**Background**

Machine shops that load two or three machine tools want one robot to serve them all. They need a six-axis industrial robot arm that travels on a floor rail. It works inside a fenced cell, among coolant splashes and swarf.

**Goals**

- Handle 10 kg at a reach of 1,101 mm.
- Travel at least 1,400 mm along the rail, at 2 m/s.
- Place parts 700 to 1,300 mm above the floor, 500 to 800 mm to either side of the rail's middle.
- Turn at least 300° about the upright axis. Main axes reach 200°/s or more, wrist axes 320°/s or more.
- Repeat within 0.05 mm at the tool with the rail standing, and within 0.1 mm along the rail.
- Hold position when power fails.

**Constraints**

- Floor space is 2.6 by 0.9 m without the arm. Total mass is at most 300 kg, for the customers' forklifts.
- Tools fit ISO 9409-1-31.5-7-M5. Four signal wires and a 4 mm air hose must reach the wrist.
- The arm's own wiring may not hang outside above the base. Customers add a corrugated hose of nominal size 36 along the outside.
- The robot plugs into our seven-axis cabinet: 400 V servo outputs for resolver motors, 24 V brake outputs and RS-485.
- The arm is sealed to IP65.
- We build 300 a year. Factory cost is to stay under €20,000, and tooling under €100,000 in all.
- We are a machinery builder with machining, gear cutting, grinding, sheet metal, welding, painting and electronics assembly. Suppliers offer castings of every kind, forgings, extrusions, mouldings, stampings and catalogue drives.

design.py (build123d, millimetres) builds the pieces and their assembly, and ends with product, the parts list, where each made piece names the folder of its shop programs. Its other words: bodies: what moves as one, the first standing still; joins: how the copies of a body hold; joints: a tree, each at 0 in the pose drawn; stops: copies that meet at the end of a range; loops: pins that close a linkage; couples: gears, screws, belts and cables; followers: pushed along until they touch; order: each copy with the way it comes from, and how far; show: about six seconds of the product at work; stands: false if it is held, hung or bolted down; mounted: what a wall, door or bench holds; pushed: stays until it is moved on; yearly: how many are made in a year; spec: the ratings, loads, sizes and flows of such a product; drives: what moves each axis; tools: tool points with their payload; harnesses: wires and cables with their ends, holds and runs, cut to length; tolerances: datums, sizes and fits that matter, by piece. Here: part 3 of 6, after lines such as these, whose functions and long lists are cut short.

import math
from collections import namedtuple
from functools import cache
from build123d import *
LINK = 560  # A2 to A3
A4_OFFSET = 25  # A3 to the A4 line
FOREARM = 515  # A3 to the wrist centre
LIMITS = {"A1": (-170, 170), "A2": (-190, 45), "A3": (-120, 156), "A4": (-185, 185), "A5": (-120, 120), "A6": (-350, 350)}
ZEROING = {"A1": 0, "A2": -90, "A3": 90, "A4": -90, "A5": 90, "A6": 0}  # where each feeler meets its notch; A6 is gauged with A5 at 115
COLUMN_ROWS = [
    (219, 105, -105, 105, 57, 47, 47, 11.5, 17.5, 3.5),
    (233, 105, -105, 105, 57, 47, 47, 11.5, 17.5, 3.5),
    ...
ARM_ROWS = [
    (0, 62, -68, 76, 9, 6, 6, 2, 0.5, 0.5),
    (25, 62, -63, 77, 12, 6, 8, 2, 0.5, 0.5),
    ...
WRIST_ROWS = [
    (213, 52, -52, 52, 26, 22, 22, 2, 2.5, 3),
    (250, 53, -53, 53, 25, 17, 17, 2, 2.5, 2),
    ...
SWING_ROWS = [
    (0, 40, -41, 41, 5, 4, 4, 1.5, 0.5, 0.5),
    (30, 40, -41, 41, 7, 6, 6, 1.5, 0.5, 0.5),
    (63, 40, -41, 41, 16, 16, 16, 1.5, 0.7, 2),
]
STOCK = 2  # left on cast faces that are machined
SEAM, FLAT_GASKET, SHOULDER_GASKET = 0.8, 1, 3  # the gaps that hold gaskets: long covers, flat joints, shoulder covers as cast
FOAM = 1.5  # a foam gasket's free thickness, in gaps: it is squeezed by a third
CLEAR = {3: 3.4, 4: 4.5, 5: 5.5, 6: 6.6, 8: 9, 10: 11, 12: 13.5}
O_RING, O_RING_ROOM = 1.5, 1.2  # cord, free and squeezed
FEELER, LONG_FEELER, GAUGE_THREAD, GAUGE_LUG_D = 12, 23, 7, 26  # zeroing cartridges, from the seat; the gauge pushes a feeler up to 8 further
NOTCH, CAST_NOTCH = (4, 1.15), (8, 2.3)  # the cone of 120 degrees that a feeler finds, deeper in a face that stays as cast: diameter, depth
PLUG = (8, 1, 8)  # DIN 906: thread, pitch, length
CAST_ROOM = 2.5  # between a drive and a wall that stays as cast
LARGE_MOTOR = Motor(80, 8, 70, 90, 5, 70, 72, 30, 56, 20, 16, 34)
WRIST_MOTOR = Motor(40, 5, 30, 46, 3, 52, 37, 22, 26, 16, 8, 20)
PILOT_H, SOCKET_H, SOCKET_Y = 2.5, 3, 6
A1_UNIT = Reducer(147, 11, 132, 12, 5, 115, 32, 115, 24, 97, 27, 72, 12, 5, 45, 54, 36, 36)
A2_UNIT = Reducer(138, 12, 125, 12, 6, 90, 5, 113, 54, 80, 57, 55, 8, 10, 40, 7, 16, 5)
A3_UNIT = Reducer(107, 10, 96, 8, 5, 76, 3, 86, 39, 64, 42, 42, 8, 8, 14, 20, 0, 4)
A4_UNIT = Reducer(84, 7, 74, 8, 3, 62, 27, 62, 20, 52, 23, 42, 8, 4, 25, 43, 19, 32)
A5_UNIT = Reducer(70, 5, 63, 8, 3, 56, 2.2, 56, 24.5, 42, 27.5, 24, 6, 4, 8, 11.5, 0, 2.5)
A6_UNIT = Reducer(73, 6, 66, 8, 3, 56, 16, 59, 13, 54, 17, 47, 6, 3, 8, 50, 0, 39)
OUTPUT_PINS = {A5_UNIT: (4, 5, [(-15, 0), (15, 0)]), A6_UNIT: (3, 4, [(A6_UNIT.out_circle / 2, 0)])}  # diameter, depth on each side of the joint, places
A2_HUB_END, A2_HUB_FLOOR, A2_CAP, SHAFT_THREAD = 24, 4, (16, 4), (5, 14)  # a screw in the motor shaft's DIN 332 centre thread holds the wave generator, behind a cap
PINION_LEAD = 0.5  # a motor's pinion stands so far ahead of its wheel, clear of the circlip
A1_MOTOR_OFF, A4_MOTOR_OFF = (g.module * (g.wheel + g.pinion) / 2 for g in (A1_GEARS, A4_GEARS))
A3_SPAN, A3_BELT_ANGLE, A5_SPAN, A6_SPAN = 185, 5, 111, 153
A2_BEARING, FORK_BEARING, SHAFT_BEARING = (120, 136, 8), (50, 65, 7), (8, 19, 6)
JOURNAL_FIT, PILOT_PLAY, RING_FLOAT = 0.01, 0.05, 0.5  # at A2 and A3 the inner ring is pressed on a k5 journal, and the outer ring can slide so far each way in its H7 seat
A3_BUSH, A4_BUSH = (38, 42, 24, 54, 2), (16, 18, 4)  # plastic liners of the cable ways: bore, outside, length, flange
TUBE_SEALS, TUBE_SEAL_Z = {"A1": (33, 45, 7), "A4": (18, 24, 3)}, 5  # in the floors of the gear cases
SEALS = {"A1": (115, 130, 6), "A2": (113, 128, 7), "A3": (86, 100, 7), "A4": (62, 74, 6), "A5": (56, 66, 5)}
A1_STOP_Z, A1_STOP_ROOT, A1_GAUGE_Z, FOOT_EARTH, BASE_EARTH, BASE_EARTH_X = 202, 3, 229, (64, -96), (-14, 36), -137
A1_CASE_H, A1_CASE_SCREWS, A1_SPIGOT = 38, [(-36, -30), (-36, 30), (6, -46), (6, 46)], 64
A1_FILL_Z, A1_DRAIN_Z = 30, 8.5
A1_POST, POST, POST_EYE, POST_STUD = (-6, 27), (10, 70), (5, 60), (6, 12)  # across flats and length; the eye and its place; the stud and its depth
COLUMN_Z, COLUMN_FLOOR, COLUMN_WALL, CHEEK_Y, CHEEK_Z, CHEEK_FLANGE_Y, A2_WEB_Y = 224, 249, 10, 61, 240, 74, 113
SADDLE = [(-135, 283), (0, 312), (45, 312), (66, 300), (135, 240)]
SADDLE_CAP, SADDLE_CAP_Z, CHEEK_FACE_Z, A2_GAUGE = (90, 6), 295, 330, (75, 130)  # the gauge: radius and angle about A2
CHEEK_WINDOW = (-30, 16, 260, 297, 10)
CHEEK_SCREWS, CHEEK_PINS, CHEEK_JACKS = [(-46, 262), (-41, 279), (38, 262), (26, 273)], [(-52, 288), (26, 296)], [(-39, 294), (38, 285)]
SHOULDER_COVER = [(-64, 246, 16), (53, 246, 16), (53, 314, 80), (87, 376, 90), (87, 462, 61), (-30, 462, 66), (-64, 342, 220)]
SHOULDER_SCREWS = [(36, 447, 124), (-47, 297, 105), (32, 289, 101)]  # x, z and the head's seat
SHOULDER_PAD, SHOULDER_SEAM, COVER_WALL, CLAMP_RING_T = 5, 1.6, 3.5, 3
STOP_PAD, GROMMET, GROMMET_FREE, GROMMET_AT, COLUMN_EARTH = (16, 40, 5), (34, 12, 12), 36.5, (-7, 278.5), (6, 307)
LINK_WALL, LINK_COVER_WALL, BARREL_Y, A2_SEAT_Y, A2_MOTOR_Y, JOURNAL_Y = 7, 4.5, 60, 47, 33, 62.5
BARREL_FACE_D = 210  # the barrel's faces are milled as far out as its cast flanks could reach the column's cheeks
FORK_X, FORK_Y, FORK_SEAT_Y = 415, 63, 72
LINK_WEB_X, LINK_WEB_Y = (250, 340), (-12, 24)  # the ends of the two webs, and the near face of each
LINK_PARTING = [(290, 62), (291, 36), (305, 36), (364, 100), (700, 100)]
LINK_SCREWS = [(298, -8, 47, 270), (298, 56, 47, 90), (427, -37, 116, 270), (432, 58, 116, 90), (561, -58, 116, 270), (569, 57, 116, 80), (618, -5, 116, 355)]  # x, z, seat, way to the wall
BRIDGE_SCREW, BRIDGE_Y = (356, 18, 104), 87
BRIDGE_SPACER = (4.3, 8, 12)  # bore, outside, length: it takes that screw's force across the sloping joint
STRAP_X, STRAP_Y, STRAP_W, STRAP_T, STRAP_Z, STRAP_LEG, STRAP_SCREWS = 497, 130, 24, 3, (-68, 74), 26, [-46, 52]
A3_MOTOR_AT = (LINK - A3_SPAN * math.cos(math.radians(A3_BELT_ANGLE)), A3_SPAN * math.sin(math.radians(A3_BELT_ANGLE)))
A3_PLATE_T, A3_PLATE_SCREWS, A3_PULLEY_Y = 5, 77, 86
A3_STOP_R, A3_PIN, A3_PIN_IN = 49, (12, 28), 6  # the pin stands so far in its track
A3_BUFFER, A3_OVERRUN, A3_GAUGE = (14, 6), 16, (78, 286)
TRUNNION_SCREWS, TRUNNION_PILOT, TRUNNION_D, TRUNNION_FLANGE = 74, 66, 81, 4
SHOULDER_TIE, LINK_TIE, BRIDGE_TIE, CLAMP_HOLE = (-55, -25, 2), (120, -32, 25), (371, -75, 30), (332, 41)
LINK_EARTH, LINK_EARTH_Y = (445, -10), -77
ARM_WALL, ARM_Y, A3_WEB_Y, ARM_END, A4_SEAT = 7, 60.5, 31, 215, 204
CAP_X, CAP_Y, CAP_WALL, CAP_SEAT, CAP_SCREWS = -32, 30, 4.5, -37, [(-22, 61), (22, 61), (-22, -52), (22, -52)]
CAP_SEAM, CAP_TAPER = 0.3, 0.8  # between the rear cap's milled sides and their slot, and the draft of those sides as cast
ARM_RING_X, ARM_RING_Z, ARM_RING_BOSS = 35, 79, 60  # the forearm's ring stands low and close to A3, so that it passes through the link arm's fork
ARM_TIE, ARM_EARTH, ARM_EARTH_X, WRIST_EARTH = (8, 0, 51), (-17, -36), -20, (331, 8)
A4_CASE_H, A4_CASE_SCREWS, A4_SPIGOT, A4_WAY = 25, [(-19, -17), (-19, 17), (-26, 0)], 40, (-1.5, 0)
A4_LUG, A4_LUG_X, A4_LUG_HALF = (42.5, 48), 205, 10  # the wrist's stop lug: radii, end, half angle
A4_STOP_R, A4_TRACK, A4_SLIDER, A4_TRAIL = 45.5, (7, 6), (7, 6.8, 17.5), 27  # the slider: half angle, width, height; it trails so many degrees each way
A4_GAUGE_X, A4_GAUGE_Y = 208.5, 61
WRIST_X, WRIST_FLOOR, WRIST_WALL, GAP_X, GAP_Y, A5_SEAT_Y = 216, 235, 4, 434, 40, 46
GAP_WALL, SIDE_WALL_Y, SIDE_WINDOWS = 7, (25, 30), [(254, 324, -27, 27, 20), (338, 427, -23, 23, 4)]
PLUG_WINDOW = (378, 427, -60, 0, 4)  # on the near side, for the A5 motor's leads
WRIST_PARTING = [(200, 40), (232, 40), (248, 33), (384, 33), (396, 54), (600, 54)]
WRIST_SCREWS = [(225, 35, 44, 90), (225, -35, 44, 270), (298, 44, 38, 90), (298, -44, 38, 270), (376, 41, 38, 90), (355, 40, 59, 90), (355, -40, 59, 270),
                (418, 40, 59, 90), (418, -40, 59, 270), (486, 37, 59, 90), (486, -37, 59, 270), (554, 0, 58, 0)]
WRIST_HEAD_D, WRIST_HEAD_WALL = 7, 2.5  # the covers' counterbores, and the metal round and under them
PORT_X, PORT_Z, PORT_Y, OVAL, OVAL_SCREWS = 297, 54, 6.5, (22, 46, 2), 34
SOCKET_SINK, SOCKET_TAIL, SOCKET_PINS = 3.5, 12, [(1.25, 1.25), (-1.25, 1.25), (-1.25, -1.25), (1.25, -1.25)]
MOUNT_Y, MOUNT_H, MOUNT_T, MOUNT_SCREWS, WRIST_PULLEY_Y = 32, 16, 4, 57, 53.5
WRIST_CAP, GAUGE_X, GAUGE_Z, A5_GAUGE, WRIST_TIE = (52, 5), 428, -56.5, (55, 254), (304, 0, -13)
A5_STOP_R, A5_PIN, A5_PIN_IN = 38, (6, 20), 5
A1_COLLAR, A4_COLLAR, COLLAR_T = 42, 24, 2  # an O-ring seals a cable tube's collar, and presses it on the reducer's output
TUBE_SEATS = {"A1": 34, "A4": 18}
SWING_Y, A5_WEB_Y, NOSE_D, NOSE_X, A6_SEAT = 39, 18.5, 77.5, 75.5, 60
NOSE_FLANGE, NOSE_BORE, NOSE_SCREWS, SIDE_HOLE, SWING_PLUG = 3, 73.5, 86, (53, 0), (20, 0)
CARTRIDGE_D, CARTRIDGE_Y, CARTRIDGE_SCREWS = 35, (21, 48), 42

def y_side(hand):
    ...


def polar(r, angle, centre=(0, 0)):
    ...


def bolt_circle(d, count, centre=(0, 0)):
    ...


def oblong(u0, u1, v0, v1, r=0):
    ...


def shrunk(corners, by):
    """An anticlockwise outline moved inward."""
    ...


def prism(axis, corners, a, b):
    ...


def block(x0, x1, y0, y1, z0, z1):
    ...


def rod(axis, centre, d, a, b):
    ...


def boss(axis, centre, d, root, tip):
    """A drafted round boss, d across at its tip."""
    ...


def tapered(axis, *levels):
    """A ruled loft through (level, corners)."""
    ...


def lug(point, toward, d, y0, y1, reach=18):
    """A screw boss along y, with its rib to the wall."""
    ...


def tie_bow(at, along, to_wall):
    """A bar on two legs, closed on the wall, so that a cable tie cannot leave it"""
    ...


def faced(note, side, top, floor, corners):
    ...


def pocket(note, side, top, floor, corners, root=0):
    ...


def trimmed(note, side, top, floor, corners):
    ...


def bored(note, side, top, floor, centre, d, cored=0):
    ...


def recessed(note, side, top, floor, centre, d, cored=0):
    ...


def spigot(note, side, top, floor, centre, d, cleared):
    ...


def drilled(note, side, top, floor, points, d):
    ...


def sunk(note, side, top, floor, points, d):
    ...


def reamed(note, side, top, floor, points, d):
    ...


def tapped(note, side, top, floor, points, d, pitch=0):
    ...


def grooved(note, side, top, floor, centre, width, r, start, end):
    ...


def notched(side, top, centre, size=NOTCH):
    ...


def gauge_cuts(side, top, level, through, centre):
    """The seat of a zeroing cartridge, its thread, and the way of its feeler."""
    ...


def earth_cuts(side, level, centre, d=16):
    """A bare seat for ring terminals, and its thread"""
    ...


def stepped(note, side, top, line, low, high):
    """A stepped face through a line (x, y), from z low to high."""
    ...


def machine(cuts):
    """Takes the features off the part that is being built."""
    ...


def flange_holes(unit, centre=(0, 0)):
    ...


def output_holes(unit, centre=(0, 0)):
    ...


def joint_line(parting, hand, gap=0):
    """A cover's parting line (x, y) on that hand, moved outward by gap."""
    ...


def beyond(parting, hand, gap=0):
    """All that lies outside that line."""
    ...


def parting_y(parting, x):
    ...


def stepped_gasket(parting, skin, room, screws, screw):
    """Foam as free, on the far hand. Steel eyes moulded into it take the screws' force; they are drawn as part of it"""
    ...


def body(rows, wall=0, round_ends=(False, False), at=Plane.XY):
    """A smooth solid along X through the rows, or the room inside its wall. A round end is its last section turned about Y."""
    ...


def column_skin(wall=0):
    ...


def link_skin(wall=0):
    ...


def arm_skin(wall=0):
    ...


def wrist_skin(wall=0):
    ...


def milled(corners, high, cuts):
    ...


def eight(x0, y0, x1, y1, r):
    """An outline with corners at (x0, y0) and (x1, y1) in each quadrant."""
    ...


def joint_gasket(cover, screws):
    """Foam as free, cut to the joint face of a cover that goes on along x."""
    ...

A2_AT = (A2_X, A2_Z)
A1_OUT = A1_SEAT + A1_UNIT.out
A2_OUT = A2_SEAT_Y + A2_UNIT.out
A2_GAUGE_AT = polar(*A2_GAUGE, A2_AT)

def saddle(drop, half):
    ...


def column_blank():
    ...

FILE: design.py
@cache
def column_core():
    with BuildPart() as core:
        add(column_skin(COLUMN_WALL) & block(-150, 150, -150, 150, COLUMN_FLOOR, 500))
        add([saddle(6, CHEEK_Y + 8), rod("Z", (0, 0), SADDLE_CAP[0] + 12, SADDLE_CAP_Z - 3, 330), block(-150, 150, -CHEEK_FLANGE_Y - 1, -47, 240, 335),
             rod("Y", A2_AT, 170, 60, A2_WEB_Y + STOCK), rod("Y", A2_AT, 170, -77, -60)], mode=Mode.SUBTRACT)
        for hand in (1, -1):
            add(prism("Y", shrunk(SHOULDER_COVER, 6), hand * 78, hand * 140) - column_skin(COLUMN_WALL + 2))
            for (x, z, y), toward in zip(SHOULDER_SCREWS, (75, 180, 0)):
                add(lug((x, z), toward, 13, hand * (y - 17), hand * (y - 4), 26) & column_skin(COVER_WALL + 2), mode=Mode.SUBTRACT)
            ledge = prism("Y", SHOULDER_COVER, hand * 70, hand * 140) - prism("Y", shrunk(SHOULDER_COVER, 6.5), hand * 70, hand * 140)
            add(ledge - Pos(0, -hand * SHOULDER_GASKET, 0) * column_skin(COVER_WALL))
        faces = [block(-150, 150, hand * (CHEEK_Y - STOCK), hand * 70, CHEEK_FACE_Z + 2, 510) for hand in (1, -1)]  # these are machined; below them the cheeks stand back
        add([saddle(0, CHEEK_Y + STOCK) - faces, rod("Z", (0, 0), SADDLE_CAP[0] - 2 * STOCK, 280, 330), prism("Y", oblong(*CHEEK_WINDOW), -85, -CHEEK_Y), rod("Y", GROMMET_AT, GROMMET[0] - 2 * STOCK, -70, -30),
             rod("Y", A2_AT, 110, 50, A2_OUT - 5), rod("Y", A2_AT, 126, -80, -50), rod("Z", (0, 0), 92, 210, A1_OUT - STOCK), rod("Z", (0, 0), 28, 210, 260)])
    return core.part


def cheek_zone(gap):  # the near cheek is screwed on, so that the A2 seat can be bored and the link arm goes in with its drive
    return block(-150, 150, -150, -CHEEK_Y, CHEEK_Z + gap, 500)


def shoulder_boss_cuts(hand):
    cuts = []
    for x, z, y in SHOULDER_SCREWS:
        top = y - SHOULDER_PAD
        cuts += [sunk("Cover boss", y_side(hand), hand * (y + 4), hand * top, [(x, z)], 16), tapped("Cover", y_side(hand), hand * top, hand * (top - 8.5), [(x, z)], 4)]
    return cuts


def column_cuts():
    return [
        faced("Underside", "-Z", 218, COLUMN_Z, oblong(-108, 108, -108, 108)),
        recessed("Room for the A1 flange screws", "-Z", COLUMN_Z, COLUMN_Z + 3.5, (0, 0), 150, 90),
        bored("Seat of the A1 seal", "-Z", COLUMN_Z + 3.5, A1_OUT - 2.5, (0, 0), SEALS["A1"][1], 90),
        bored("Pilot of the A1 output", "-Z", A1_OUT - 2.5, A1_OUT, (0, 0), A1_UNIT.out_d, 26),
        recessed("Collar of the cable tube", "-Z", A1_OUT, A1_OUT + COLLAR_T + O_RING_ROOM, (0, 0), A1_COLLAR + 1, 26),
        bored("Seat of the cable tube", "-Z", A1_OUT + COLLAR_T + O_RING_ROOM, COLUMN_FLOOR + 1, (0, 0), TUBE_SEATS["A1"], 26),
        drilled("A1 output", "-Z", A1_OUT, COLUMN_FLOOR + 1, output_holes(A1_UNIT), CLEAR[5]),
        pocket("Joint of the cheek", "-Y", -CHEEK_Y - 3, -CHEEK_Y, oblong(-115, 115, CHEEK_Z, 330, 11)),
        pocket("Face of the far cheek", "-Y", CHEEK_Y - 3, CHEEK_Y, oblong(-100, 118, CHEEK_FACE_Z, 495, 11)),
        recessed("Room for the A2 flange screws", "-Y", CHEEK_Y, CHEEK_Y + 5.5, A2_AT, 139, 108),
        bored("Seat of the A2 seal", "-Y", CHEEK_Y + 5.5, CHEEK_Y + 13, A2_AT, SEALS["A2"][1], 108),
        recessed("Room for the A2 unit", "-Y", CHEEK_Y + 13, A2_OUT - 2, A2_AT, 116, 108),
        recessed("Floor of that room", "-Y", A2_OUT - 6, A2_OUT - 2, A2_AT, 112),
        bored("Pilot of the A2 output", "-Y", A2_OUT - 2, A2_OUT, A2_AT, A2_UNIT.out_d),
        drilled("A2 output", "-Y", A2_OUT, A2_WEB_Y + 3, output_holes(A2_UNIT, A2_AT), CLEAR[10]),
        drilled("Way to the A2 motor's shaft screw", "-Y", A2_OUT, A2_WEB_Y + 3, [A2_AT], A2_CAP[0] + 4),
        recessed("Seat of the grommet", "-Y", -CHEEK_Y, -38, GROMMET_AT, GROMMET[0], 28),
        tapped("Cheek", "-Y", -CHEEK_Y, -45, CHEEK_SCREWS, 6),
        reamed("Cheek pins", "-Y", -CHEEK_Y, 9 - CHEEK_Y, CHEEK_PINS, 6),
        recessed("Seat of the A2 output screws", "+Y", A2_WEB_Y + 3, A2_WEB_Y, A2_AT, 76),
        *shoulder_boss_cuts(1),
        *gauge_cuts("+Y", 130, CHEEK_Y + LONG_FEELER, CHEEK_Y - 1, A2_GAUGE_AT),
        bored("Seat of the saddle cap", "+Z", SADDLE[1][1], SADDLE_CAP_Z, (0, 0), SADDLE_CAP[0], SADDLE_CAP[0] - 6),
        notched("-X", COLUMN_ROWS[0][2], (0, A1_GAUGE_Z), CAST_NOTCH),
    ]


@cache
def column_casting():
    return column_blank() - column_core()


def make_column():
    with BuildPart() as column:
        add(column_casting())
        add([cheek_zone(0), block(-150, 150, -150, 0, CHEEK_FACE_Z, 500)], mode=Mode.SUBTRACT)
        machine(column_cuts())
    return column.part


def cheek_cuts():
    return [
        faced("Joint and inner face", "+Y", 3 - CHEEK_Y, -CHEEK_Y, oblong(-100, 108, CHEEK_Z - 6, 484)),
        faced("Underside", "-Z", CHEEK_Z - 4, CHEEK_Z + 0.5, oblong(-100, 100, -108, 3 - CHEEK_Y)),
        bored("Seat of the A2 bearing", "+Y", -CHEEK_Y, -JOURNAL_Y - A2_BEARING[2] - RING_FLOAT, A2_AT, A2_BEARING[1], 124),
        recessed("Relief of the inner ring", "+Y", -JOURNAL_Y - A2_BEARING[2], -JOURNAL_Y - A2_BEARING[2] - 2.5, A2_AT, 131, 124),
        reamed("Pins", "+Y", -CHEEK_Y, -CHEEK_FLANGE_Y - 2, CHEEK_PINS, 6),
        drilled("Screws", "+Y", -CHEEK_Y, -CHEEK_FLANGE_Y - 2, CHEEK_SCREWS, CLEAR[6]),
        tapped("Jacking threads", "+Y", -CHEEK_Y, -CHEEK_FLANGE_Y - 3, CHEEK_JACKS, 6),
        sunk("Screw heads", "-Y", -105, -CHEEK_FLANGE_Y, CHEEK_SCREWS, 12),
        *earth_cuts("-Y", -CHEEK_FLANGE_Y, COLUMN_EARTH),
        *shoulder_boss_cuts(-1),
    ]


def make_column_cheek():
    with BuildPart() as cheek:
        add(column_casting())
        add(cheek_zone(0.5), mode=Mode.INTERSECT)
        machine(cheek_cuts())
    return cheek.part


def shoulder_cover_edge(hand):
    """As cast, with stock for the outline."""
    return tapered("Y", (hand * 70, shrunk(SHOULDER_COVER, -1.1)), (hand * 135, shrunk(SHOULDER_COVER, 0.1)))


def shoulder_cover_outline(hand):
    return trimmed("Outline", y_side(-hand), hand * 82, hand * 130, shrunk(SHOULDER_COVER, SHOULDER_SEAM))


def shoulder_cover_room(hand):
    return column_skin(COVER_WALL) - [boss("Y", (x, z), 12, hand * 135, hand * (y - SHOULDER_PAD - STOCK)) for x, z, y in SHOULDER_SCREWS]


def shoulder_cover_cuts(hand):
    cuts = []
    for x, z, y in SHOULDER_SCREWS:
        pad = y - SHOULDER_PAD
        cuts += [sunk("Pad", y_side(-hand), hand * 72, hand * pad, [(x, z)], 14), drilled("Screw", y_side(-hand), hand * pad, hand * (y + 1), [(x, z)], CLEAR[4]),
                 sunk("Screw head", y_side(hand), hand * (y + 12), hand * y, [(x, z)], 9)]
    return cuts


@cache
def make_far_shoulder_cover():
    with BuildPart() as cover:
        add(shoulder_cover_edge(1) & column_skin())
        add(shoulder_cover_room(1), mode=Mode.SUBTRACT)
        machine([*shoulder_cover_cuts(1), shoulder_cover_outline(1)])
    return cover.part


def other_hand(piece):
    with BuildPart() as mirrored:
        mirror(piece, Plane.XZ)
    return mirrored.part


def make_near_shoulder_cover():
    return other_hand(make_far_shoulder_cover())


@cache
def make_far_shoulder_gasket():  # as free; the cover's pads seat on metal and set its squeeze
    swell = SHOULDER_GASKET * (FOAM - 1) / 2
    with BuildPart() as gasket:
        add(prism("Y", shrunk(SHOULDER_COVER, 0.3), 70, 140))
        add([prism("Y", shrunk(SHOULDER_COVER, 6.2), 70, 140)], mode=Mode.SUBTRACT)
        add(Pos(0, swell, 0) * column_skin(COVER_WALL), mode=Mode.INTERSECT)
        add(Pos(0, -SHOULDER_GASKET - swell, 0) * column_skin(COVER_WALL), mode=Mode.SUBTRACT)
    return gasket.part


def make_near_shoulder_gasket():
    return other_hand(make_far_shoulder_gasket())


# ---------------------------------------------------------------- Link arm

A3_AT = (LINK, 0)
A3_POSTS = [(A3_MOTOR_AT[0], A3_MOTOR_AT[1] + way * A3_PLATE_SCREWS / 2) for way in (-1, 1)]
A3_STOP_AT, GAUGE_LUG, A3_GAUGE_AT = polar(A3_STOP_R, 180, A3_AT), polar(A3_GAUGE[0] - 4, A3_GAUGE[1], A3_AT), polar(*A3_GAUGE, A3_AT)
A3_GAUGE_Y = ARM_Y + 1 + FEELER
A3_PIN_Y = A3_PIN_IN - ARM_Y - A3_PIN[1]  # its outer end
LINK_STEPS_Z = (-44, 76)


def link_lugs(hand):
    return [lug((x, z), toward, 13, hand * (parting_y(LINK_PARTING, x) - 16), hand * 135) for x, z, _, toward in LINK_SCREWS]


def link_fork(wall):
    """The gap for the arm housing, with its front bevelled for the folded forearm."""
    return [prism("Z", oblong(FORK_X - wall, 680, -FORK_Y - wall, FORK_Y + wall, 10 + wall), -100, 100),
            prism("Y", [(340, -58 + wall), (430, -20 + wall), (430, -90), (340, -90)], -FORK_Y + 2 - wall, FORK_Y - 2 + wall)]


def link_blank():
    journal = boss("Y", (0, 0), A2_BEARING[0] + 6, -55, -JOURNAL_Y - A2_BEARING[2] - STOCK)
    gauge_lug = boss("Y", GAUGE_LUG, GAUGE_LUG_D, FORK_Y - 2, FORK_Y + 16)
    return link_skin() + [journal, boss("Y", (0, 0), A2_BEARING[1] + STOCK, -55, -JOURNAL_Y - STOCK), gauge_lug]


@cache
def link_room():
    return link_skin(LINK_WALL) - (link_lugs(1) + link_lugs(-1))


def link_tie_bars():
    """Two bows on the walls and an eye on the bridge take the harness's ties"""
    x, y, z = BRIDGE_TIE
    eye = prism("Z", oblong(BRIDGE_SCREW[0] - 3, x + 14, y - 22, y, 4), z - 3, z + 5) - prism("Z", oblong(x - 7, x + 7, y - 16, y - 6, 3), z - 3, z + 5)
    return [tie_bow(SHOULDER_TIE, (0, 1, 0), (-1, 0, 0)), tie_bow(LINK_TIE, (1, 0, 0), (0, -1, 0)), eye]


def link_webs():
    """They join front and back, and take the shear where the covers leave both sides open"""
    return [block(*LINK_WEB_X, y, y + LINK_WALL, -60, 90) for y in LINK_WEB_Y]


def link_core():
    with BuildPart() as core:
        add(link_room())
        add([*link_fork(5), rod("Y", (0, 0), 170, A2_MOTOR_Y - STOCK, 70), rod("Y", (0, 0), 170, -70, -52),
             rod("Y", A3_AT, 110, 0, FORK_SEAT_Y + STOCK), rod("Y", A3_AT, 110, -FORK_SEAT_Y - STOCK, 0), boss("Y", A3_STOP_AT, 22, -FORK_Y, A3_PIN_Y),
             *[lug(p, toward, 13, FORK_SEAT_Y - 16, FORK_SEAT_Y + 1) for p, toward in zip(A3_POSTS, (270, 90))],
             block(BRIDGE_SCREW[0] - 6, BRIDGE_SCREW[0] + 6, -125, 12 - BRIDGE_Y, -60, 90), *link_webs(), *link_tie_bars(),
             boss("Y", LINK_EARTH, 12, -FORK_Y, LINK_EARTH_Y - STOCK)], mode=Mode.SUBTRACT)
        add([rod("Y", (0, 0), 109, -90, -40), rod("Y", (0, 0), 64, 20, 60), rod("Y", (0, 0), 134, A2_SEAT_Y + STOCK, 80), rod("Y", A3_AT, 80, 0, 90), rod("Y", A3_AT, 60, -90, 0)])
    return core.part


def link_openings():
    return [*link_fork(0), *(beyond(LINK_PARTING, hand, STOCK) for hand in (1, -1))]


def link_cuts():
    rim, end, cuts = LINK_PARTING[-1][1], JOURNAL_Y + A2_BEARING[2], []
    for hand in (1, -1):
        cuts.append(faced("Rim of the cover", y_side(hand), hand * (rim + 3), hand * rim, oblong(355, 635, -75, 75)))
        cuts.append(stepped("Steps of the rim", y_side(hand), hand * 130, joint_line(LINK_PARTING, hand)[:-1], *LINK_STEPS_Z))
        for level in (rim, LINK_PARTING[1][1]):
            cuts.append(tapped("Cover", y_side(hand), hand * level, hand * (level - 11), [s[:2] for s in LINK_SCREWS if parting_y(LINK_PARTING, s[0]) == level], 4))
    return cuts + [
        spigot("Barrel's face", "+Y", BARREL_Y + 3, BARREL_Y, (0, 0), 130, BARREL_FACE_D),
        recessed("Seat of the A2 unit", "+Y", BARREL_Y, A2_SEAT_Y, (0, 0), A2_UNIT.d + 1, 62),
        bored("Pilot of the A2 unit", "+Y", A2_SEAT_Y, A2_SEAT_Y - A2_UNIT.rear - 1, (0, 0), A2_UNIT.rear_d, 62),
        bored("Pilot of the A2 motor", "+Y", A2_SEAT_Y - A2_UNIT.rear - 1, A2_MOTOR_Y - 3, (0, 0), LARGE_MOTOR.pilot, 62),
        tapped("A2 unit", "+Y", A2_SEAT_Y, A2_MOTOR_Y - 4, flange_holes(A2_UNIT), 6),
        sunk("Starts of the motor's threads", "+Y", A2_SEAT_Y, A2_SEAT_Y - A2_UNIT.rear - 1, bolt_circle(LARGE_MOTOR.circle, 4), 8),
        tapped("A2 motor", "+Y", A2_SEAT_Y - A2_UNIT.rear - 1, A2_MOTOR_Y - 4, bolt_circle(LARGE_MOTOR.circle, 4), 5),
        recessed("Seat of the A3 unit", "+Y", rim, FORK_SEAT_Y, A3_AT, A3_UNIT.d + 1),
        bored("Pilot of the A3 unit", "+Y", FORK_SEAT_Y, FORK_Y - 1, A3_AT, A3_UNIT.front_d),
        tapped("A3 unit", "+Y", FORK_SEAT_Y, FORK_Y - 2, flange_holes(A3_UNIT, A3_AT), 5),
        sunk("Posts of the A3 motor", "+Y", rim + 1, FORK_SEAT_Y, A3_POSTS, 22),
        tapped("A3 motor plate", "+Y", FORK_SEAT_Y, FORK_SEAT_Y - 9, A3_POSTS, 5),
        drilled("Clamp hole", "+Y", LINK_WEB_Y[1] + LINK_WALL, LINK_WEB_Y[0] - 1, [CLAMP_HOLE], 5),
        *gauge_cuts("+Y", FORK_Y + 17, A3_GAUGE_Y, FORK_Y - 1, A3_GAUGE_AT),
        notched("+Y", BARREL_Y, polar(A2_GAUGE[0], A2_GAUGE[1] + ZEROING["A2"])),
        spigot("End of the journal", "-Y", -end - 3, -end, (0, 0), 95, 140),
        spigot("Barrel's face", "-Y", -end, -BARREL_Y, (0, 0), A2_BEARING[1] - 2, BARREL_FACE_D),
        spigot("Land beside the outer ring", "-Y", -end, RING_FLOAT - JOURNAL_Y, (0, 0), A2_BEARING[0] + 4, 165),
        spigot("Journal of the A2 bearing", "-Y", -end, -JOURNAL_Y, (0, 0), A2_BEARING[0] + JOURNAL_FIT, 165),
        recessed("Seat of the A2 motor", "-Y", A2_MOTOR_Y - 3, A2_MOTOR_Y, (0, 0), 108.5, 68),
        recessed("Seat of the trunnion", "-Y", A3_PIN_Y - 1, -FORK_SEAT_Y, A3_AT, TRUNNION_D + 1, 58),
        bored("Pilot of the trunnion", "-Y", -FORK_SEAT_Y, 1 - FORK_Y, A3_AT, TRUNNION_PILOT, 58),
        tapped("Trunnion", "-Y", -FORK_SEAT_Y, 2 - FORK_Y, bolt_circle(TRUNNION_SCREWS, 4, A3_AT), 4),
        reamed("A3 stop pin", "-Y", A3_PIN_Y, 1 - FORK_Y, [A3_STOP_AT], A3_PIN[0]),
        sunk("Flat on the bridge", "-Y", -rim - 2, -BRIDGE_Y, [BRIDGE_SCREW], BRIDGE_SPACER[1] + 0.2),
        tapped("Cover, on the bridge", "-Y", -BRIDGE_Y, 14 - BRIDGE_Y, [BRIDGE_SCREW], 4),
        *earth_cuts("-Y", LINK_EARTH_Y, LINK_EARTH),
    ]


def make_link_arm():
    with BuildPart() as link:
        add(link_blank())
        add(link_openings(), mode=Mode.SUBTRACT)
        add(link_core(), mode=Mode.SUBTRACT)
        machine(link_cuts())
    return link.part


def link_cover_outside(hand):
    posts = [boss("Y", (STRAP_X, z), 13, -112, -STRAP_Y - 1) for z in STRAP_SCREWS]
    return link_skin() + posts if hand < 0 else link_skin()


def link_cover_room(hand):
    bosses = [rod("Y", BRIDGE_SCREW, 14, -135, -70), *(rod("Y", (STRAP_X, z), 15, -135, -115) for z in STRAP_SCREWS)]
    return link_skin(LINK_COVER_WALL) - (link_lugs(hand) + bosses * (hand < 0))


def link_cover_cuts(hand):
    rim, screws = LINK_PARTING[-1][1] + SEAM, LINK_SCREWS + [BRIDGE_SCREW] * (hand < 0)
    line = joint_line(LINK_PARTING, hand, SEAM)[:-1]
    cuts = [pocket("Rim", y_side(-hand), hand * (rim - 3), hand * rim, oblong(line[-1][0], 645, -85, 85, 11)), stepped("Steps of the rim", y_side(-hand), 0, line, *LINK_STEPS_Z)]
    for level in sorted({s[2] for s in screws}):
        points = [s[:2] for s in screws if s[2] == level]
        cuts += [sunk("Screw heads", y_side(hand), hand * (level + 12), hand * level, points, 10),
                 drilled("Screws", y_side(hand), hand * level, hand * (parting_y(LINK_PARTING, points[0][0]) - 3), points, CLEAR[4])]
    if hand < 0:
        posts = [(STRAP_X, z) for z in STRAP_SCREWS]
        cuts += [sunk("Posts of the ring strap", "-Y", -STRAP_Y - 2, -STRAP_Y, posts, 16), tapped("Ring strap", "-Y", -STRAP_Y, 10.5 - STRAP_Y, posts, 5),
                 sunk("Seat of the spacer", "+Y", 2 * STOCK - BRIDGE_Y, -BRIDGE_Y - BRIDGE_SPACER[2], [BRIDGE_SCREW], BRIDGE_SPACER[1] + 1)]
    return cuts


def link_cover(hand):
    with BuildPart() as cover:
        add(link_cover_outside(hand) & beyond(LINK_PARTING, hand, SEAM))
        add(link_cover_room(hand), mode=Mode.SUBTRACT)
        machine(link_cover_cuts(hand))
    return cover.part


def make_far_link_cover():
    return link_cover(1)


def make_near_link_cover():
    return link_cover(-1)


@cache
def make_far_link_gasket():
    return stepped_gasket(LINK_PARTING, link_skin(), link_room(), LINK_SCREWS, 4)


def make_near_link_gasket():
    return other_hand(make_far_link_gasket())


# ---------------------------------------------------------------- Arm housing

A4_AT = (0, A4_OFFSET)
A3_OUT = FORK_SEAT_Y + A3_UNIT.flange - A3_UNIT.out
CAP_WINDOW = oblong(-24, 24, -42, 54, 5)
A4_GAUGE_AT = (A4_GAUGE_X, A4_OFFSET)
A3_TRACK_Y, A3_TRACK_ENDS = A3_PIN_IN + 0.8 - ARM_Y, [180 + end + way * A3_OVERRUN for end, way in zip(LIMITS["A3"], (-1, 1))]
A4_TRACK_HALF = A4_TRAIL + A4_SLIDER[0]


def arm_blank():
    pad = lambda a, b: [(ARM_RING_X + a, 0, 20), (ARM_RING_X + a - 2, b, 7), (ARM_RING_X - a + 2, b, 7), (ARM_RING_X - a, 0, 20), (ARM_RING_X - a + 2, -b, 7), (ARM_RING_X + a - 2, -b, 7)]
    return arm_skin() + [tapered("Z", (72, pad(19, 25)), (ARM_RING_Z + STOCK, pad(12, 18))), boss("Y", A4_GAUGE_AT, 12, 48, A4_GAUGE_Y + STOCK)]


def arm_core():
    (y, z), half, low = ARM_EARTH, A4_CASE[3][1] + CAST_ROOM, A4_OFFSET - A4_CASE[3][0] - CAST_ROOM
    with BuildPart() as core:
        add(arm_skin(ARM_WALL) & block(CAP_X + 12, A4_SEAT - 12, -70, 70, -80, 90))
        add([rod("Y", (0, 0), 100, A3_WEB_Y - STOCK, 70), rod("Y", (0, 0), 120, 49, 70), rod("Y", (0, 0), 120, -70, -50), tie_bow(ARM_TIE, (1, 0, 0), (0, 0, 1)),
             prism("Z", oblong(ARM_TIE[0] + 13, ARM_RING_X + 8, -8, 8, 7), ARM_RING_BOSS, 90)], mode=Mode.SUBTRACT)  # the ring screw's boss runs into the bow's leg
        add(prism("X", oblong(-half, half, low, 0, 5), 60, A4_SEAT - A4_UNIT.rear + CAST_ROOM))  # trough under the A4 drive
        add([rod("Y", (0, 0), 84, A3_OUT + 4, 80), rod("Y", (0, 0), 58, -80, A3_WEB_Y - STOCK), rod("X", A4_AT, 57, 180, 240), prism("X", CAP_WINDOW, -90, CAP_X + 14), rod("Y", (0, 2), 116, -50, -CAP_Y - 5),
             block(-90, CAP_X - STOCK, STOCK - CAP_Y, CAP_Y - STOCK, -80, 90)])
        add(prism("X", oblong(y - 12, y + 5.5, z - 26, z + 5.5, 5.5), ARM_EARTH_X - STOCK, ARM_EARTH_X + 12), mode=Mode.SUBTRACT)  # earth boss
    return core.part


def arm_cuts():
    return [
        faced("Drive side", "+Y", ARM_Y + 2, ARM_Y, oblong(-75, 75, -70, 80)),
        bored("Seat of the A3 seal", "+Y", ARM_Y, ARM_Y - 7.5, (0, 0), SEALS["A3"][1], 82),
        recessed("Room for the A3 unit", "+Y", ARM_Y - 7.5, A3_OUT + 2, (0, 0), A3_UNIT.front_d + 3),
        bored("Pilot of the A3 output", "+Y", A3_OUT + 2, A3_OUT, (0, 0), A3_UNIT.out_d),
        drilled("A3 output", "+Y", A3_OUT, A3_WEB_Y - 3, output_holes(A3_UNIT), CLEAR[8]),
        notched("+Y", ARM_ROWS[3][1], polar(A3_GAUGE[0], A3_GAUGE[1] + ZEROING["A3"]), CAST_NOTCH),
        *gauge_cuts("+Y", A4_GAUGE_Y + 3, A4_GAUGE_Y, A4_STOP_R, A4_GAUGE_AT),
        faced("Cable side", "-Y", -ARM_Y - 2, -ARM_Y, oblong(-75, 75, -70, 80)),
        bored("Seat of the A3 bearing", "-Y", -ARM_Y, FORK_BEARING[2] + RING_FLOAT - ARM_Y, (0, 0), FORK_BEARING[1], 54),
        recessed("Cable way", "-Y", FORK_BEARING[2] + RING_FLOAT - ARM_Y, -48, (0, 0), 61, 54),
        recessed("Seat of the A3 output screws", "-Y", A3_WEB_Y - 3, A3_WEB_Y, (0, 0), 56),
        grooved("Track of the A3 stop pin", "-Y", -ARM_Y, A3_TRACK_Y, (0, 0), A3_BUFFER[0], A3_STOP_R, *A3_TRACK_ENDS),
        faced("Front", "+X", ARM_END + 4, ARM_END, oblong(-55, 55, -30, 80)),
        recessed("Seat of the A4 unit", "+X", ARM_END, A4_SEAT, A4_AT, 2 * A4_STOP_R + A4_TRACK[0], 55),
        grooved("Track of the A4 stop slider", "+X", A4_SEAT, A4_SEAT - A4_TRACK[1], A4_AT, A4_TRACK[0], A4_STOP_R, 270 - A4_TRACK_HALF, 270 + A4_TRACK_HALF),
        bored("Pilot of the A4 unit", "+X", A4_SEAT, A4_SEAT - 13, A4_AT, A4_UNIT.rear_d, 55),
        tapped("A4 unit", "+X", A4_SEAT, A4_SEAT - 13, flange_holes(A4_UNIT, A4_AT), 3),
        pocket("Seat of the rear cap", "-X", -73, CAP_X, oblong(-CAP_Y, CAP_Y, -76, 84, 11)),
        tapped("Rear cap", "-X", CAP_X, CAP_X + 8.5, CAP_SCREWS, 4),
        *earth_cuts("-X", ARM_EARTH_X, ARM_EARTH, 11.5),
        faced("Pad of the hose ring", "+Z", ARM_RING_Z + 3, ARM_RING_Z, oblong(ARM_RING_X - 15, ARM_RING_X + 15, -20, 20)),
        tapped("Hose ring", "+Z", ARM_RING_Z, ARM_RING_Z - 13, [(ARM_RING_X, 0)], 5),
    ]


def make_arm_housing():
    with BuildPart() as housing:
        add(arm_blank())
        add(arm_core(), mode=Mode.SUBTRACT)
        machine(arm_cuts())
    return housing.part


def rear_cap_outside():
    half = CAP_Y + STOCK
    return arm_skin() & tapered("X", (CAP_X + 1, oblong(-half, half, -80, 90)), (-75, oblong(CAP_TAPER - half, half - CAP_TAPER, -80, 90)))


def rear_cap_core():
    return arm_skin(CAP_WALL) & tapered("X", (CAP_X + 2, CAP_WINDOW), (-75, shrunk(CAP_WINDOW, 1.5)))


def rear_cap_cuts():
    return [faced("Joint", "+X", CAP_X + 2, CAP_X - FLAT_GASKET, oblong(-32, 32, -65, 72)), drilled("Screws", "+X", CAP_X - FLAT_GASKET, CAP_SEAT - 1, CAP_SCREWS, CLEAR[4]),
            sunk("Screw heads", "-X", -55, CAP_SEAT, CAP_SCREWS, 9)]


def rear_cap_sides():
    return trimmed("Sides", "-X", -73, CAP_X, oblong(CAP_SEAM - CAP_Y, CAP_Y - CAP_SEAM, -65, 72, 2))


@cache
def make_rear_cap():
    with BuildPart() as cap:
        add(rear_cap_outside())
        add(rear_cap_core(), mode=Mode.SUBTRACT)
        machine([*rear_cap_cuts(), rear_cap_sides()])
    return cap.part


def make_cap_gasket():
    return joint_gasket(make_rear_cap(), CAP_SCREWS)


# ---------------------------------------------------------------- Wrist body

A5_AT = (FOREARM, 0)
A4_OUT = A4_SEAT + A4_UNIT.out
A5_STOP_AT = polar(A5_STOP_R, 180, A5_AT)
A5_GAUGE_AT, A5_GAUGE_LUG = polar(*A5_GAUGE, A5_AT), polar(A5_GAUGE[0] - 4, A5_GAUGE[1], A5_AT)
WRIST_STEPS_Z, WRIST_EARTH_Y = (-54, 54), -parting_y(WRIST_PARTING, WRIST_EARTH[0])
WRIST_MOTOR_X = {1: FOREARM - A5_SPAN, -1: FOREARM - A6_SPAN}  # by the hand that its belt runs on


def mount_posts(hand):
    return [(WRIST_MOTOR_X[hand], way * MOUNT_SCREWS / 2) for way in (-1, 1)]


def wrist_lugs(hand):
    return [lug((x, z), toward, 9, hand * (parting_y(WRIST_PARTING, x) - 13), hand * 80, 16) for x, z, _, toward in WRIST_SCREWS]


def wrist_gap(side=0, end=0):
    """The outline of the fork's gap, widened at its sides and its end."""
    return oblong(GAP_X - end, 580, -GAP_Y - side, GAP_Y + side, 11 + side)


def side_wall(hand):
    """It joins top and bottom under the cover; hands and motors pass through its windows"""
    y0, y1 = (hand * y for y in SIDE_WALL_Y)
    return prism("Y", oblong(WRIST_X, GAP_X, -60, 60), y0, y1) - [prism("Y", oblong(*window), y0, y1) for window in SIDE_WINDOWS + [PLUG_WINDOW] * (hand < 0)]

def a4_lug_blank():
    return tapered("Y", *[(y, oblong(A4_LUG_X - STOCK + lean, WRIST_X, A4_LUG[0] - 3 + lean, A4_LUG[1] + STOCK - lean)) for y, lean in ((-12, 0.3), (0, 0), (12, 0.3))])


def wrist_blank():
    pad = lambda a, b: [(PORT_X + a, 0, 20), (PORT_X + a - 1, b, 9), (PORT_X - a + 1, b, 9), (PORT_X - a, 0, 20), (PORT_X - a + 1, -b, 9), (PORT_X + a - 1, -b, 9)]
    ear = tapered("Y", *[(y, oblong(GAUGE_X + lean, GAP_X + STOCK - lean, GAUGE_Z - 6 + lean, -45)) for y, lean in ((-7, 0.2), (0, 0), (7, 0.2))])
    return wrist_skin() + [a4_lug_blank(), tapered("Z", (49, pad(13, 25)), (PORT_Z + STOCK, pad(12, 23.5))), ear, boss("Y", A5_GAUGE_LUG, GAUGE_LUG_D, GAP_Y - STOCK - 1, GAP_Y + FEELER + 1.5)]


@cache
def wrist_room(wall=WRIST_WALL):
    return wrist_skin(wall) - [*wrist_lugs(1), *wrist_lugs(-1), block(200, WRIST_FLOOR, -80, 80, -80, 80)]


def wrist_core(wall=WRIST_WALL):
    bow, earth_boss = tie_bow(WRIST_TIE, (1, 0, 0), (0, 0, -1)), rod("Y", WRIST_EARTH, 11, WRIST_EARTH_Y - STOCK - 1, WRIST_EARTH_Y + 9)
    pin_boss = prism("Y", oblong(A5_STOP_AT[0] - 8, A5_STOP_AT[0] + 4.5, -9, 9, 4), -WRIST_PARTING[-1][1], -GAP_Y)
    with BuildPart() as core:
        add(wrist_room(wall))
        add([prism("Z", wrist_gap(5, GAP_WALL), -70, 70), side_wall(1), side_wall(-1), rod("Y", A5_AT, 86, -49, A5_SEAT_Y + STOCK), bow, earth_boss, pin_boss, block(PORT_X - 9, PORT_X + 9, -27, 27, PORT_Z - 10, 60),
             *[lug(p, toward, 11, hand * (MOUNT_Y - 13), hand * (MOUNT_Y + 1), 26) for hand in (1, -1) for p, toward in zip(mount_posts(hand), (270, 90))]], mode=Mode.SUBTRACT)
        add([rod("Y", A5_AT, 51, 0, 60), rod("Y", A5_AT, 60, -60, 0), rod("X", (0, 0), WRIST_CAP[0] - 6, GAP_X - 10, GAP_X + 10), rod("X", (0, 0), 47, 190, A4_OUT - STOCK)])
    return core.part


def wrist_openings():
    return [prism("Z", wrist_gap(-STOCK, -STOCK), -70, 70), *(beyond(WRIST_PARTING, hand, STOCK) for hand in (1, -1))]


def a4_lug_cuts():
    """The back is milled all round the stop lug, whose outside is the land for the A4 feeler"""
    (inner, outer), wide = A4_LUG, 12
    end = A4_LUG_HALF + math.degrees(wide / 2 / A4_STOP_R)
    return [faced("End of the stop lug", "-X", A4_LUG_X - 5, A4_LUG_X, oblong(-15, 15, 25, 52)), spigot("Back, and the feeler's land", "-X", A4_LUG_X, WRIST_X, (0, 0), 2 * outer, 130),
            recessed("Back, inside the stop lug", "-X", A4_LUG_X, WRIST_X, (0, 0), 2 * inner, 45),
            grooved("Back, and the ends of the stop lug", "-X", A4_LUG_X, WRIST_X, (0, 0), wide, A4_STOP_R, 90 + end, 450 - end), notched("+Z", outer, (A4_GAUGE_X, 0))]


def wrist_cuts():
    rim, cuts = WRIST_PARTING[-1][1], []
    for hand in (1, -1):
        x = WRIST_MOTOR_X[hand]
        cuts += [faced("Rim of the cover", y_side(hand), hand * (rim + 3), hand * rim, oblong(390, 565, -55, 55)),
                 stepped("Steps of the rim", y_side(hand), hand * 80, joint_line(WRIST_PARTING, hand)[:-1], *WRIST_STEPS_Z),
                 pocket("Seat of the motor mount", y_side(hand), hand * (MOUNT_Y + 2), hand * MOUNT_Y, oblong(x - 15, x + 15, -35, 35, 6.5)),
                 tapped("Motor mount", y_side(hand), hand * MOUNT_Y, hand * (MOUNT_Y - 15), mount_posts(hand), 4)]
        for level in sorted({y for _, y in WRIST_PARTING}):
            cuts.append(tapped("Cover", y_side(hand), hand * level, hand * (level - 10), [s[:2] for s in WRIST_SCREWS if parting_y(WRIST_PARTING, s[0]) == level], 3))
    return cuts + [
        recessed("Seat of the A5 unit", "+Y", rim, A5_SEAT_Y, A5_AT, A5_UNIT.d + 1, 49),
        bored("Pilot of the A5 unit", "+Y", A5_SEAT_Y, GAP_Y - 1, A5_AT, A5_UNIT.front_d, 49),
        tapped("A5 unit", "+Y", A5_SEAT_Y, GAP_Y - 1, flange_holes(A5_UNIT, A5_AT), 3),
        bored("Seat of the A5 bearing", "-Y", -49, 1 - GAP_Y, A5_AT, FORK_BEARING[1], 58),
        reamed("A5 stop pin", "-Y", -rim, 1 - GAP_Y, [A5_STOP_AT], A5_PIN[0]),
        *gauge_cuts("+Y", rim, GAP_Y + FEELER, GAP_Y - 3, A5_GAUGE_AT),
        pocket("Gap of the fork", "+Z", 50, -1, wrist_gap()),
        pocket("Gap of the fork", "-Z", GAUGE_Z - 7, 0, wrist_gap()),
        sunk("Way to the A4 output screws", "+X", GAP_X, GAP_X - GAP_WALL - 1, [(0, 0)], WRIST_CAP[0] - 2),
        sunk("Seat of the wrist cap", "+X", GAP_X, GAP_X - WRIST_CAP[1], [(0, 0)], WRIST_CAP[0]),
        tapped("Gauge cartridge", "+X", GAP_X, GAUGE_X - 2, [(0, GAUGE_Z)], 6),
        tapped("Earth screw", "-Y", WRIST_EARTH_Y, WRIST_EARTH_Y + 10.5, [WRIST_EARTH], 4),
        *a4_lug_cuts(),
        bored("Seat of the A4 seal", "-X", WRIST_X, WRIST_X + 6.5, (0, 0), SEALS["A4"][1], 45),
        recessed("Room for the A4 unit", "-X", WRIST_X + 6.5, A4_OUT - 2, (0, 0), A4_UNIT.front_d + 3, 45),
        bored("Pilot of the A4 output", "-X", A4_OUT - 2, A4_OUT, (0, 0), A4_UNIT.out_d),
        drilled("A4 output", "-X", A4_OUT, WRIST_FLOOR + 1, output_holes(A4_UNIT), CLEAR[4]),
        recessed("Collar of the cable tube", "-X", A4_OUT, A4_OUT + COLLAR_T + O_RING_ROOM, (0, 0), A4_COLLAR + 1),
        reamed("Seat of the cable tube", "-X", A4_OUT, WRIST_FLOOR + 1, [(0, 0)], TUBE_SEATS["A4"]),
        faced("Pad of the oval plate", "+Z", PORT_Z + 3, PORT_Z, oblong(PORT_X - 15, PORT_X + 15, -26, 26)),
        tapped("Oval plate", "+Z", PORT_Z, PORT_Z - 7, [(PORT_X, way * OVAL_SCREWS / 2) for way in (-1, 1)], 3),
        tapped("Air port", "+Z", PORT_Z, PORT_Z - 12, [(PORT_X, -PORT_Y)], 8, 1),
        sunk("Flange of the tool socket", "+Z", PORT_Z, PORT_Z - SOCKET_SINK, [(PORT_X, PORT_Y)], 14),
        tapped("Tool socket", "+Z", PORT_Z - SOCKET_SINK, PORT_Z - 12, [(PORT_X, PORT_Y)], 10, 0.75),
    ]


def make_wrist_body():
    with BuildPart() as wrist:
        add(wrist_blank())
        add(wrist_openings(), mode=Mode.SUBTRACT)
        add(wrist_core(), mode=Mode.SUBTRACT)
        machine(wrist_cuts())
    return wrist.part


def wrist_cover_room(hand):
    rows = [(x + 2.5 * (k == 2), *sizes) for k, (x, *sizes) in enumerate(WRIST_ROWS)]  # the ramp starts later inside, and so keeps its wall
    heads = [lug((x, z), toward, WRIST_HEAD_D + 2 * WRIST_HEAD_WALL, hand * (y - WRIST_HEAD_WALL), hand * 80, 16) for x, z, y, toward in WRIST_SCREWS]
    return body(rows, COVER_WALL, (False, True)) - [*wrist_lugs(hand), *heads, block(200, WRIST_FLOOR - 4, -80, 80, -80, 80)]


def wrist_cover_cuts(hand):
    rim, line = WRIST_PARTING[-1][1] + SEAM, joint_line(WRIST_PARTING, hand, SEAM)[:-1]
    cuts = [pocket("Rim", y_side(-hand), hand * (rim - 3), hand * rim, oblong(line[-1][0], 575, -65, 65, 11)), stepped("Steps of the rim", y_side(-hand), 0, line, *WRIST_STEPS_Z)]
    for level, floor in sorted({(s[2], parting_y(WRIST_PARTING, s[0])) for s in WRIST_SCREWS}):
        points = [s[:2] for s in WRIST_SCREWS if (s[2], parting_y(WRIST_PARTING, s[0])) == (level, floor)]
        cuts += [sunk("Screw heads", y_side(hand), hand * 71, hand * level, points, WRIST_HEAD_D), drilled("Screws", y_side(hand), hand * level, hand * floor, points, CLEAR[3])]
    return cuts + [faced("Back", "-X", WRIST_X - 4, WRIST_X, oblong(hand * 25, hand * 58, -55, 55))]


@cache
def make_far_wrist_cover():
    with BuildPart() as cover:
        add(wrist_skin() & beyond(WRIST_PARTING, 1, SEAM))
        add(wrist_cover_room(1), mode=Mode.SUBTRACT)
        machine(wrist_cover_cuts(1))
    return cover.part


def make_near_wrist_cover():
    return other_hand(make_far_wrist_cover())


@cache
def make_far_wrist_gasket():
    return stepped_gasket(WRIST_PARTING, wrist_skin(), [wrist_room(), block(190, WRIST_X, 0, 80, -80, 80)], WRIST_SCREWS, 3)


def make_near_wrist_gasket():
    return other_hand(make_far_wrist_gasket())


# ---------------------------------------------------------------- Swing housing

A5_OUT = A5_SEAT_Y + A5_UNIT.flange - A5_UNIT.out
NOSE_SEAT, NOSE_PLAN = A6_SEAT - NOSE_FLANGE, eight(SWING_Y, 28, 27, 40.5, 12)


def swing_blank():
    return body(SWING_ROWS, 0, (True, False))


def swing_core():
    with BuildPart() as core:
        add(body(SWING_ROWS, 5, (True, False)) & block(-50, 44, -29, A5_WEB_Y - STOCK, -50, 50))
        add([rod("X", (0, 0), 51, 38, 100), rod("Y", (0, 0), 30, -60, 0), rod("Y", (0, 0), 53, A5_OUT + 4, 60)])
    return core.part


def swing_cuts():
    pin, _, pins = OUTPUT_PINS[A5_UNIT]
    return [
        faced("Drive side", "+Y", SWING_Y + 2, SWING_Y, oblong(-43, 62, -43, 43)),
        bored("Seat of the A5 seal", "+Y", SWING_Y, SWING_Y - 5.5, (0, 0), SEALS["A5"][1], 51),
        recessed("Room for the A5 unit", "+Y", SWING_Y - 5.5, A5_OUT + 2, (0, 0), A5_UNIT.front_d + 2),
        bored("Pilot of the A5 output", "+Y", A5_OUT + 2, A5_OUT, (0, 0), A5_UNIT.out_d),
        drilled("A5 output", "+Y", A5_OUT, A5_WEB_Y - 3, output_holes(A5_UNIT), CLEAR[4]),
        reamed("A5 output pins", "+Y", A5_OUT, A5_WEB_Y - 3, pins, pin),
        notched("+Y", SWING_Y, polar(A5_GAUGE[0], A5_GAUGE[1] + ZEROING["A5"])),
        faced("Bearing side", "-Y", -SWING_Y - 2, -SWING_Y, oblong(-43, 62, -43, 43)),
        bored("Seat of the cartridge", "-Y", -SWING_Y, -28, (0, 0), CARTRIDGE_D, 28),
        recessed("Seat of the A5 output screws", "-Y", A5_WEB_Y - 3, A5_WEB_Y, (0, 0), 33),
        tapped("Cartridge", "-Y", -SWING_Y, -28, bolt_circle(CARTRIDGE_SCREWS, 4), 3),
        grooved("Track of the A5 stop pin", "-Y", -SWING_Y, A5_PIN_IN + 0.8 - SWING_Y, (0, 0), A5_PIN[0] + 2, A5_STOP_R, 180 + LIMITS["A5"][0], 180 + LIMITS["A5"][1]),
        drilled("Side hole", "-Y", -SWING_Y, 3 - SWING_Y, [SIDE_HOLE], 2.5),
        faced("Seat of the A6 unit", "+X", A6_SEAT + 4, A6_SEAT, oblong(-42, 42, -42, 42)),
        spigot("Seat of the nose ring", "+X", A6_SEAT, NOSE_SEAT, (0, 0), NOSE_BORE - 0.1, 106),
        tapped("Nose ring", "+X", NOSE_SEAT, NOSE_SEAT - 7.5, bolt_circle(NOSE_SCREWS, 4), 3),
        bored("Pilot of the A6 unit", "+X", A6_SEAT, A6_SEAT - A6_UNIT.rear - 1, (0, 0), A6_UNIT.rear_d, 49),
        tapped("A6 unit", "+X", A6_SEAT, A6_SEAT - 7.5, flange_holes(A6_UNIT), 3),
    ]


def swing_plug_cut():
    """The mitre gears' room is washed and sealed with paint. 100 g of semi-fluid gear grease fill it past the middle, so that they dip in any pose"""
    low = SWING_ROWS[0][2]
    return tapped("Grease plug", "-Z", low, low + PLUG[2], [SWING_PLUG], *PLUG[:2])


def make_swing_housing():
    with BuildPart() as housing:
        add(swing_blank())
        add(swing_core(), mode=Mode.SUBTRACT)
        machine([*swing_cuts(), swing_plug_cut()])
    return housing.part


def nose_cuts():
    high = NOSE_X - NOSE_SEAT
    return [spigot("Sleeve", "+Z", high, NOSE_FLANGE, (0, 0), NOSE_D, 112), bored("Room for the A6 unit", "+Z", high, -0.5, (0, 0), NOSE_BORE),
            drilled("Screws", "+Z", NOSE_FLANGE, -0.5, bolt_circle(NOSE_SCREWS, 4), CLEAR[3])]


def make_nose_ring():
    return milled(NOSE_PLAN, NOSE_X - NOSE_SEAT, nose_cuts())


# ---------------------------------------------------------------- Gear cases, mounts, gears and shafts
# Each gear case is a closed room: the reducer and the motor with their shaft seals shut it on flange sealant, and a lip seal in its floor runs on the cable tube.
# The upright A1 case takes ISO VG 150 gear oil up to its level plug (54 ml), so that a third of each tooth dips. The A4 case tumbles with the arm, and holds 5 g of semi-fluid grease.

A1_CASE = [(-46, -36, 10), (-8, -55, 12), (20, -55, 10), (38, -39, 14), (90, -39, 7), (90, 39, 7), (38, 39, 14), (20, 55, 10), (-8, 55, 12), (-46, 36, 10)]
A4_CASE = [(-31, -8, 6), (-22, -22, 5), (44, -22, 3), (44, 22, 3), (-22, 22, 5), (-31, 8, 6)]
A3_PLATE = [(-30, -30, 5), (-12, -32, 9), (-8, -45, 7), (8, -45, 7), (12, -32, 9), (30, -30, 5), (30, 30, 5), (12, 32, 9), (8, 45, 7), (-8, 45, 7), (-12, 32, 9), (-30, 30, 5)]
MOUNT = [(-20, -21, 3), (-9, -34, 4), (9, -34, 4), (20, -21, 3), (20, 21, 3), (9, 34, 4), (-9, 34, 4), (-20, 21, 3)]


def gear_case_cuts(high, floor, wheel_room, motor, offset, pinion_room, seal, way_at, cable_way, screws, screw):
    """The motor's face is z = 0, and the reducer's back is the top."""
    return [
        bored("Room for the wheel, on the reducer's spigot", "+Z", high, floor, (0, 0), wheel_room),
        bored("Seat of the tube seal", "+Z", floor, TUBE_SEAL_Z, (0, 0), seal[1]),
        drilled("Screws to the reducer", "+Z", high, -0.5, screws, CLEAR[screw]),
        bored("Cable way", "-Z", 0, TUBE_SEAL_Z + 0.5, way_at, cable_way),
        recessed("Room for the pinion", "-Z", 0, motor.shaft + PINION_LEAD + 1, (offset, 0), pinion_room),
        bored("Pilot of the motor", "-Z", 0, PILOT_H + 0.5, (offset, 0), motor.pilot, pinion_room),
        tapped("Motor", "-Z", 0, floor + 2, bolt_circle(motor.circle, 4, (offset, 0)), motor.screw),
    ]


def a1_case_cuts():
    return [*gear_case_cuts(A1_CASE_H, 12, A1_SPIGOT, LARGE_MOTOR, A1_MOTOR_OFF, 52, TUBE_SEALS["A1"], (-1, 0), 29, A1_CASE_SCREWS, 5),
            tapped("Cable post", "-Z", 0, POST_STUD[1] + 2, [A1_POST], POST_STUD[0])]


def a1_plug_cuts():
    back, side = A1_CASE[0][0], A1_CASE[3][1]
    return [tapped("Fill and level plug", "-X", back, back + 17, [(0, A1_FILL_Z)], *PLUG[:2]), tapped("Drain plug", "-Y", side, side + 16, [(A1_MOTOR_OFF, A1_DRAIN_Z)], *PLUG[:2])]


def a4_case_cuts():
    return gear_case_cuts(A4_CASE_H, 8, A4_SPIGOT, WRIST_MOTOR, A4_MOTOR_OFF, 20, TUBE_SEALS["A4"], A4_WAY, A4_BUSH[1], A4_CASE_SCREWS, 3)


def make_a1_gear_case():
    return milled(A1_CASE, A1_CASE_H, a1_case_cuts() + a1_plug_cuts())
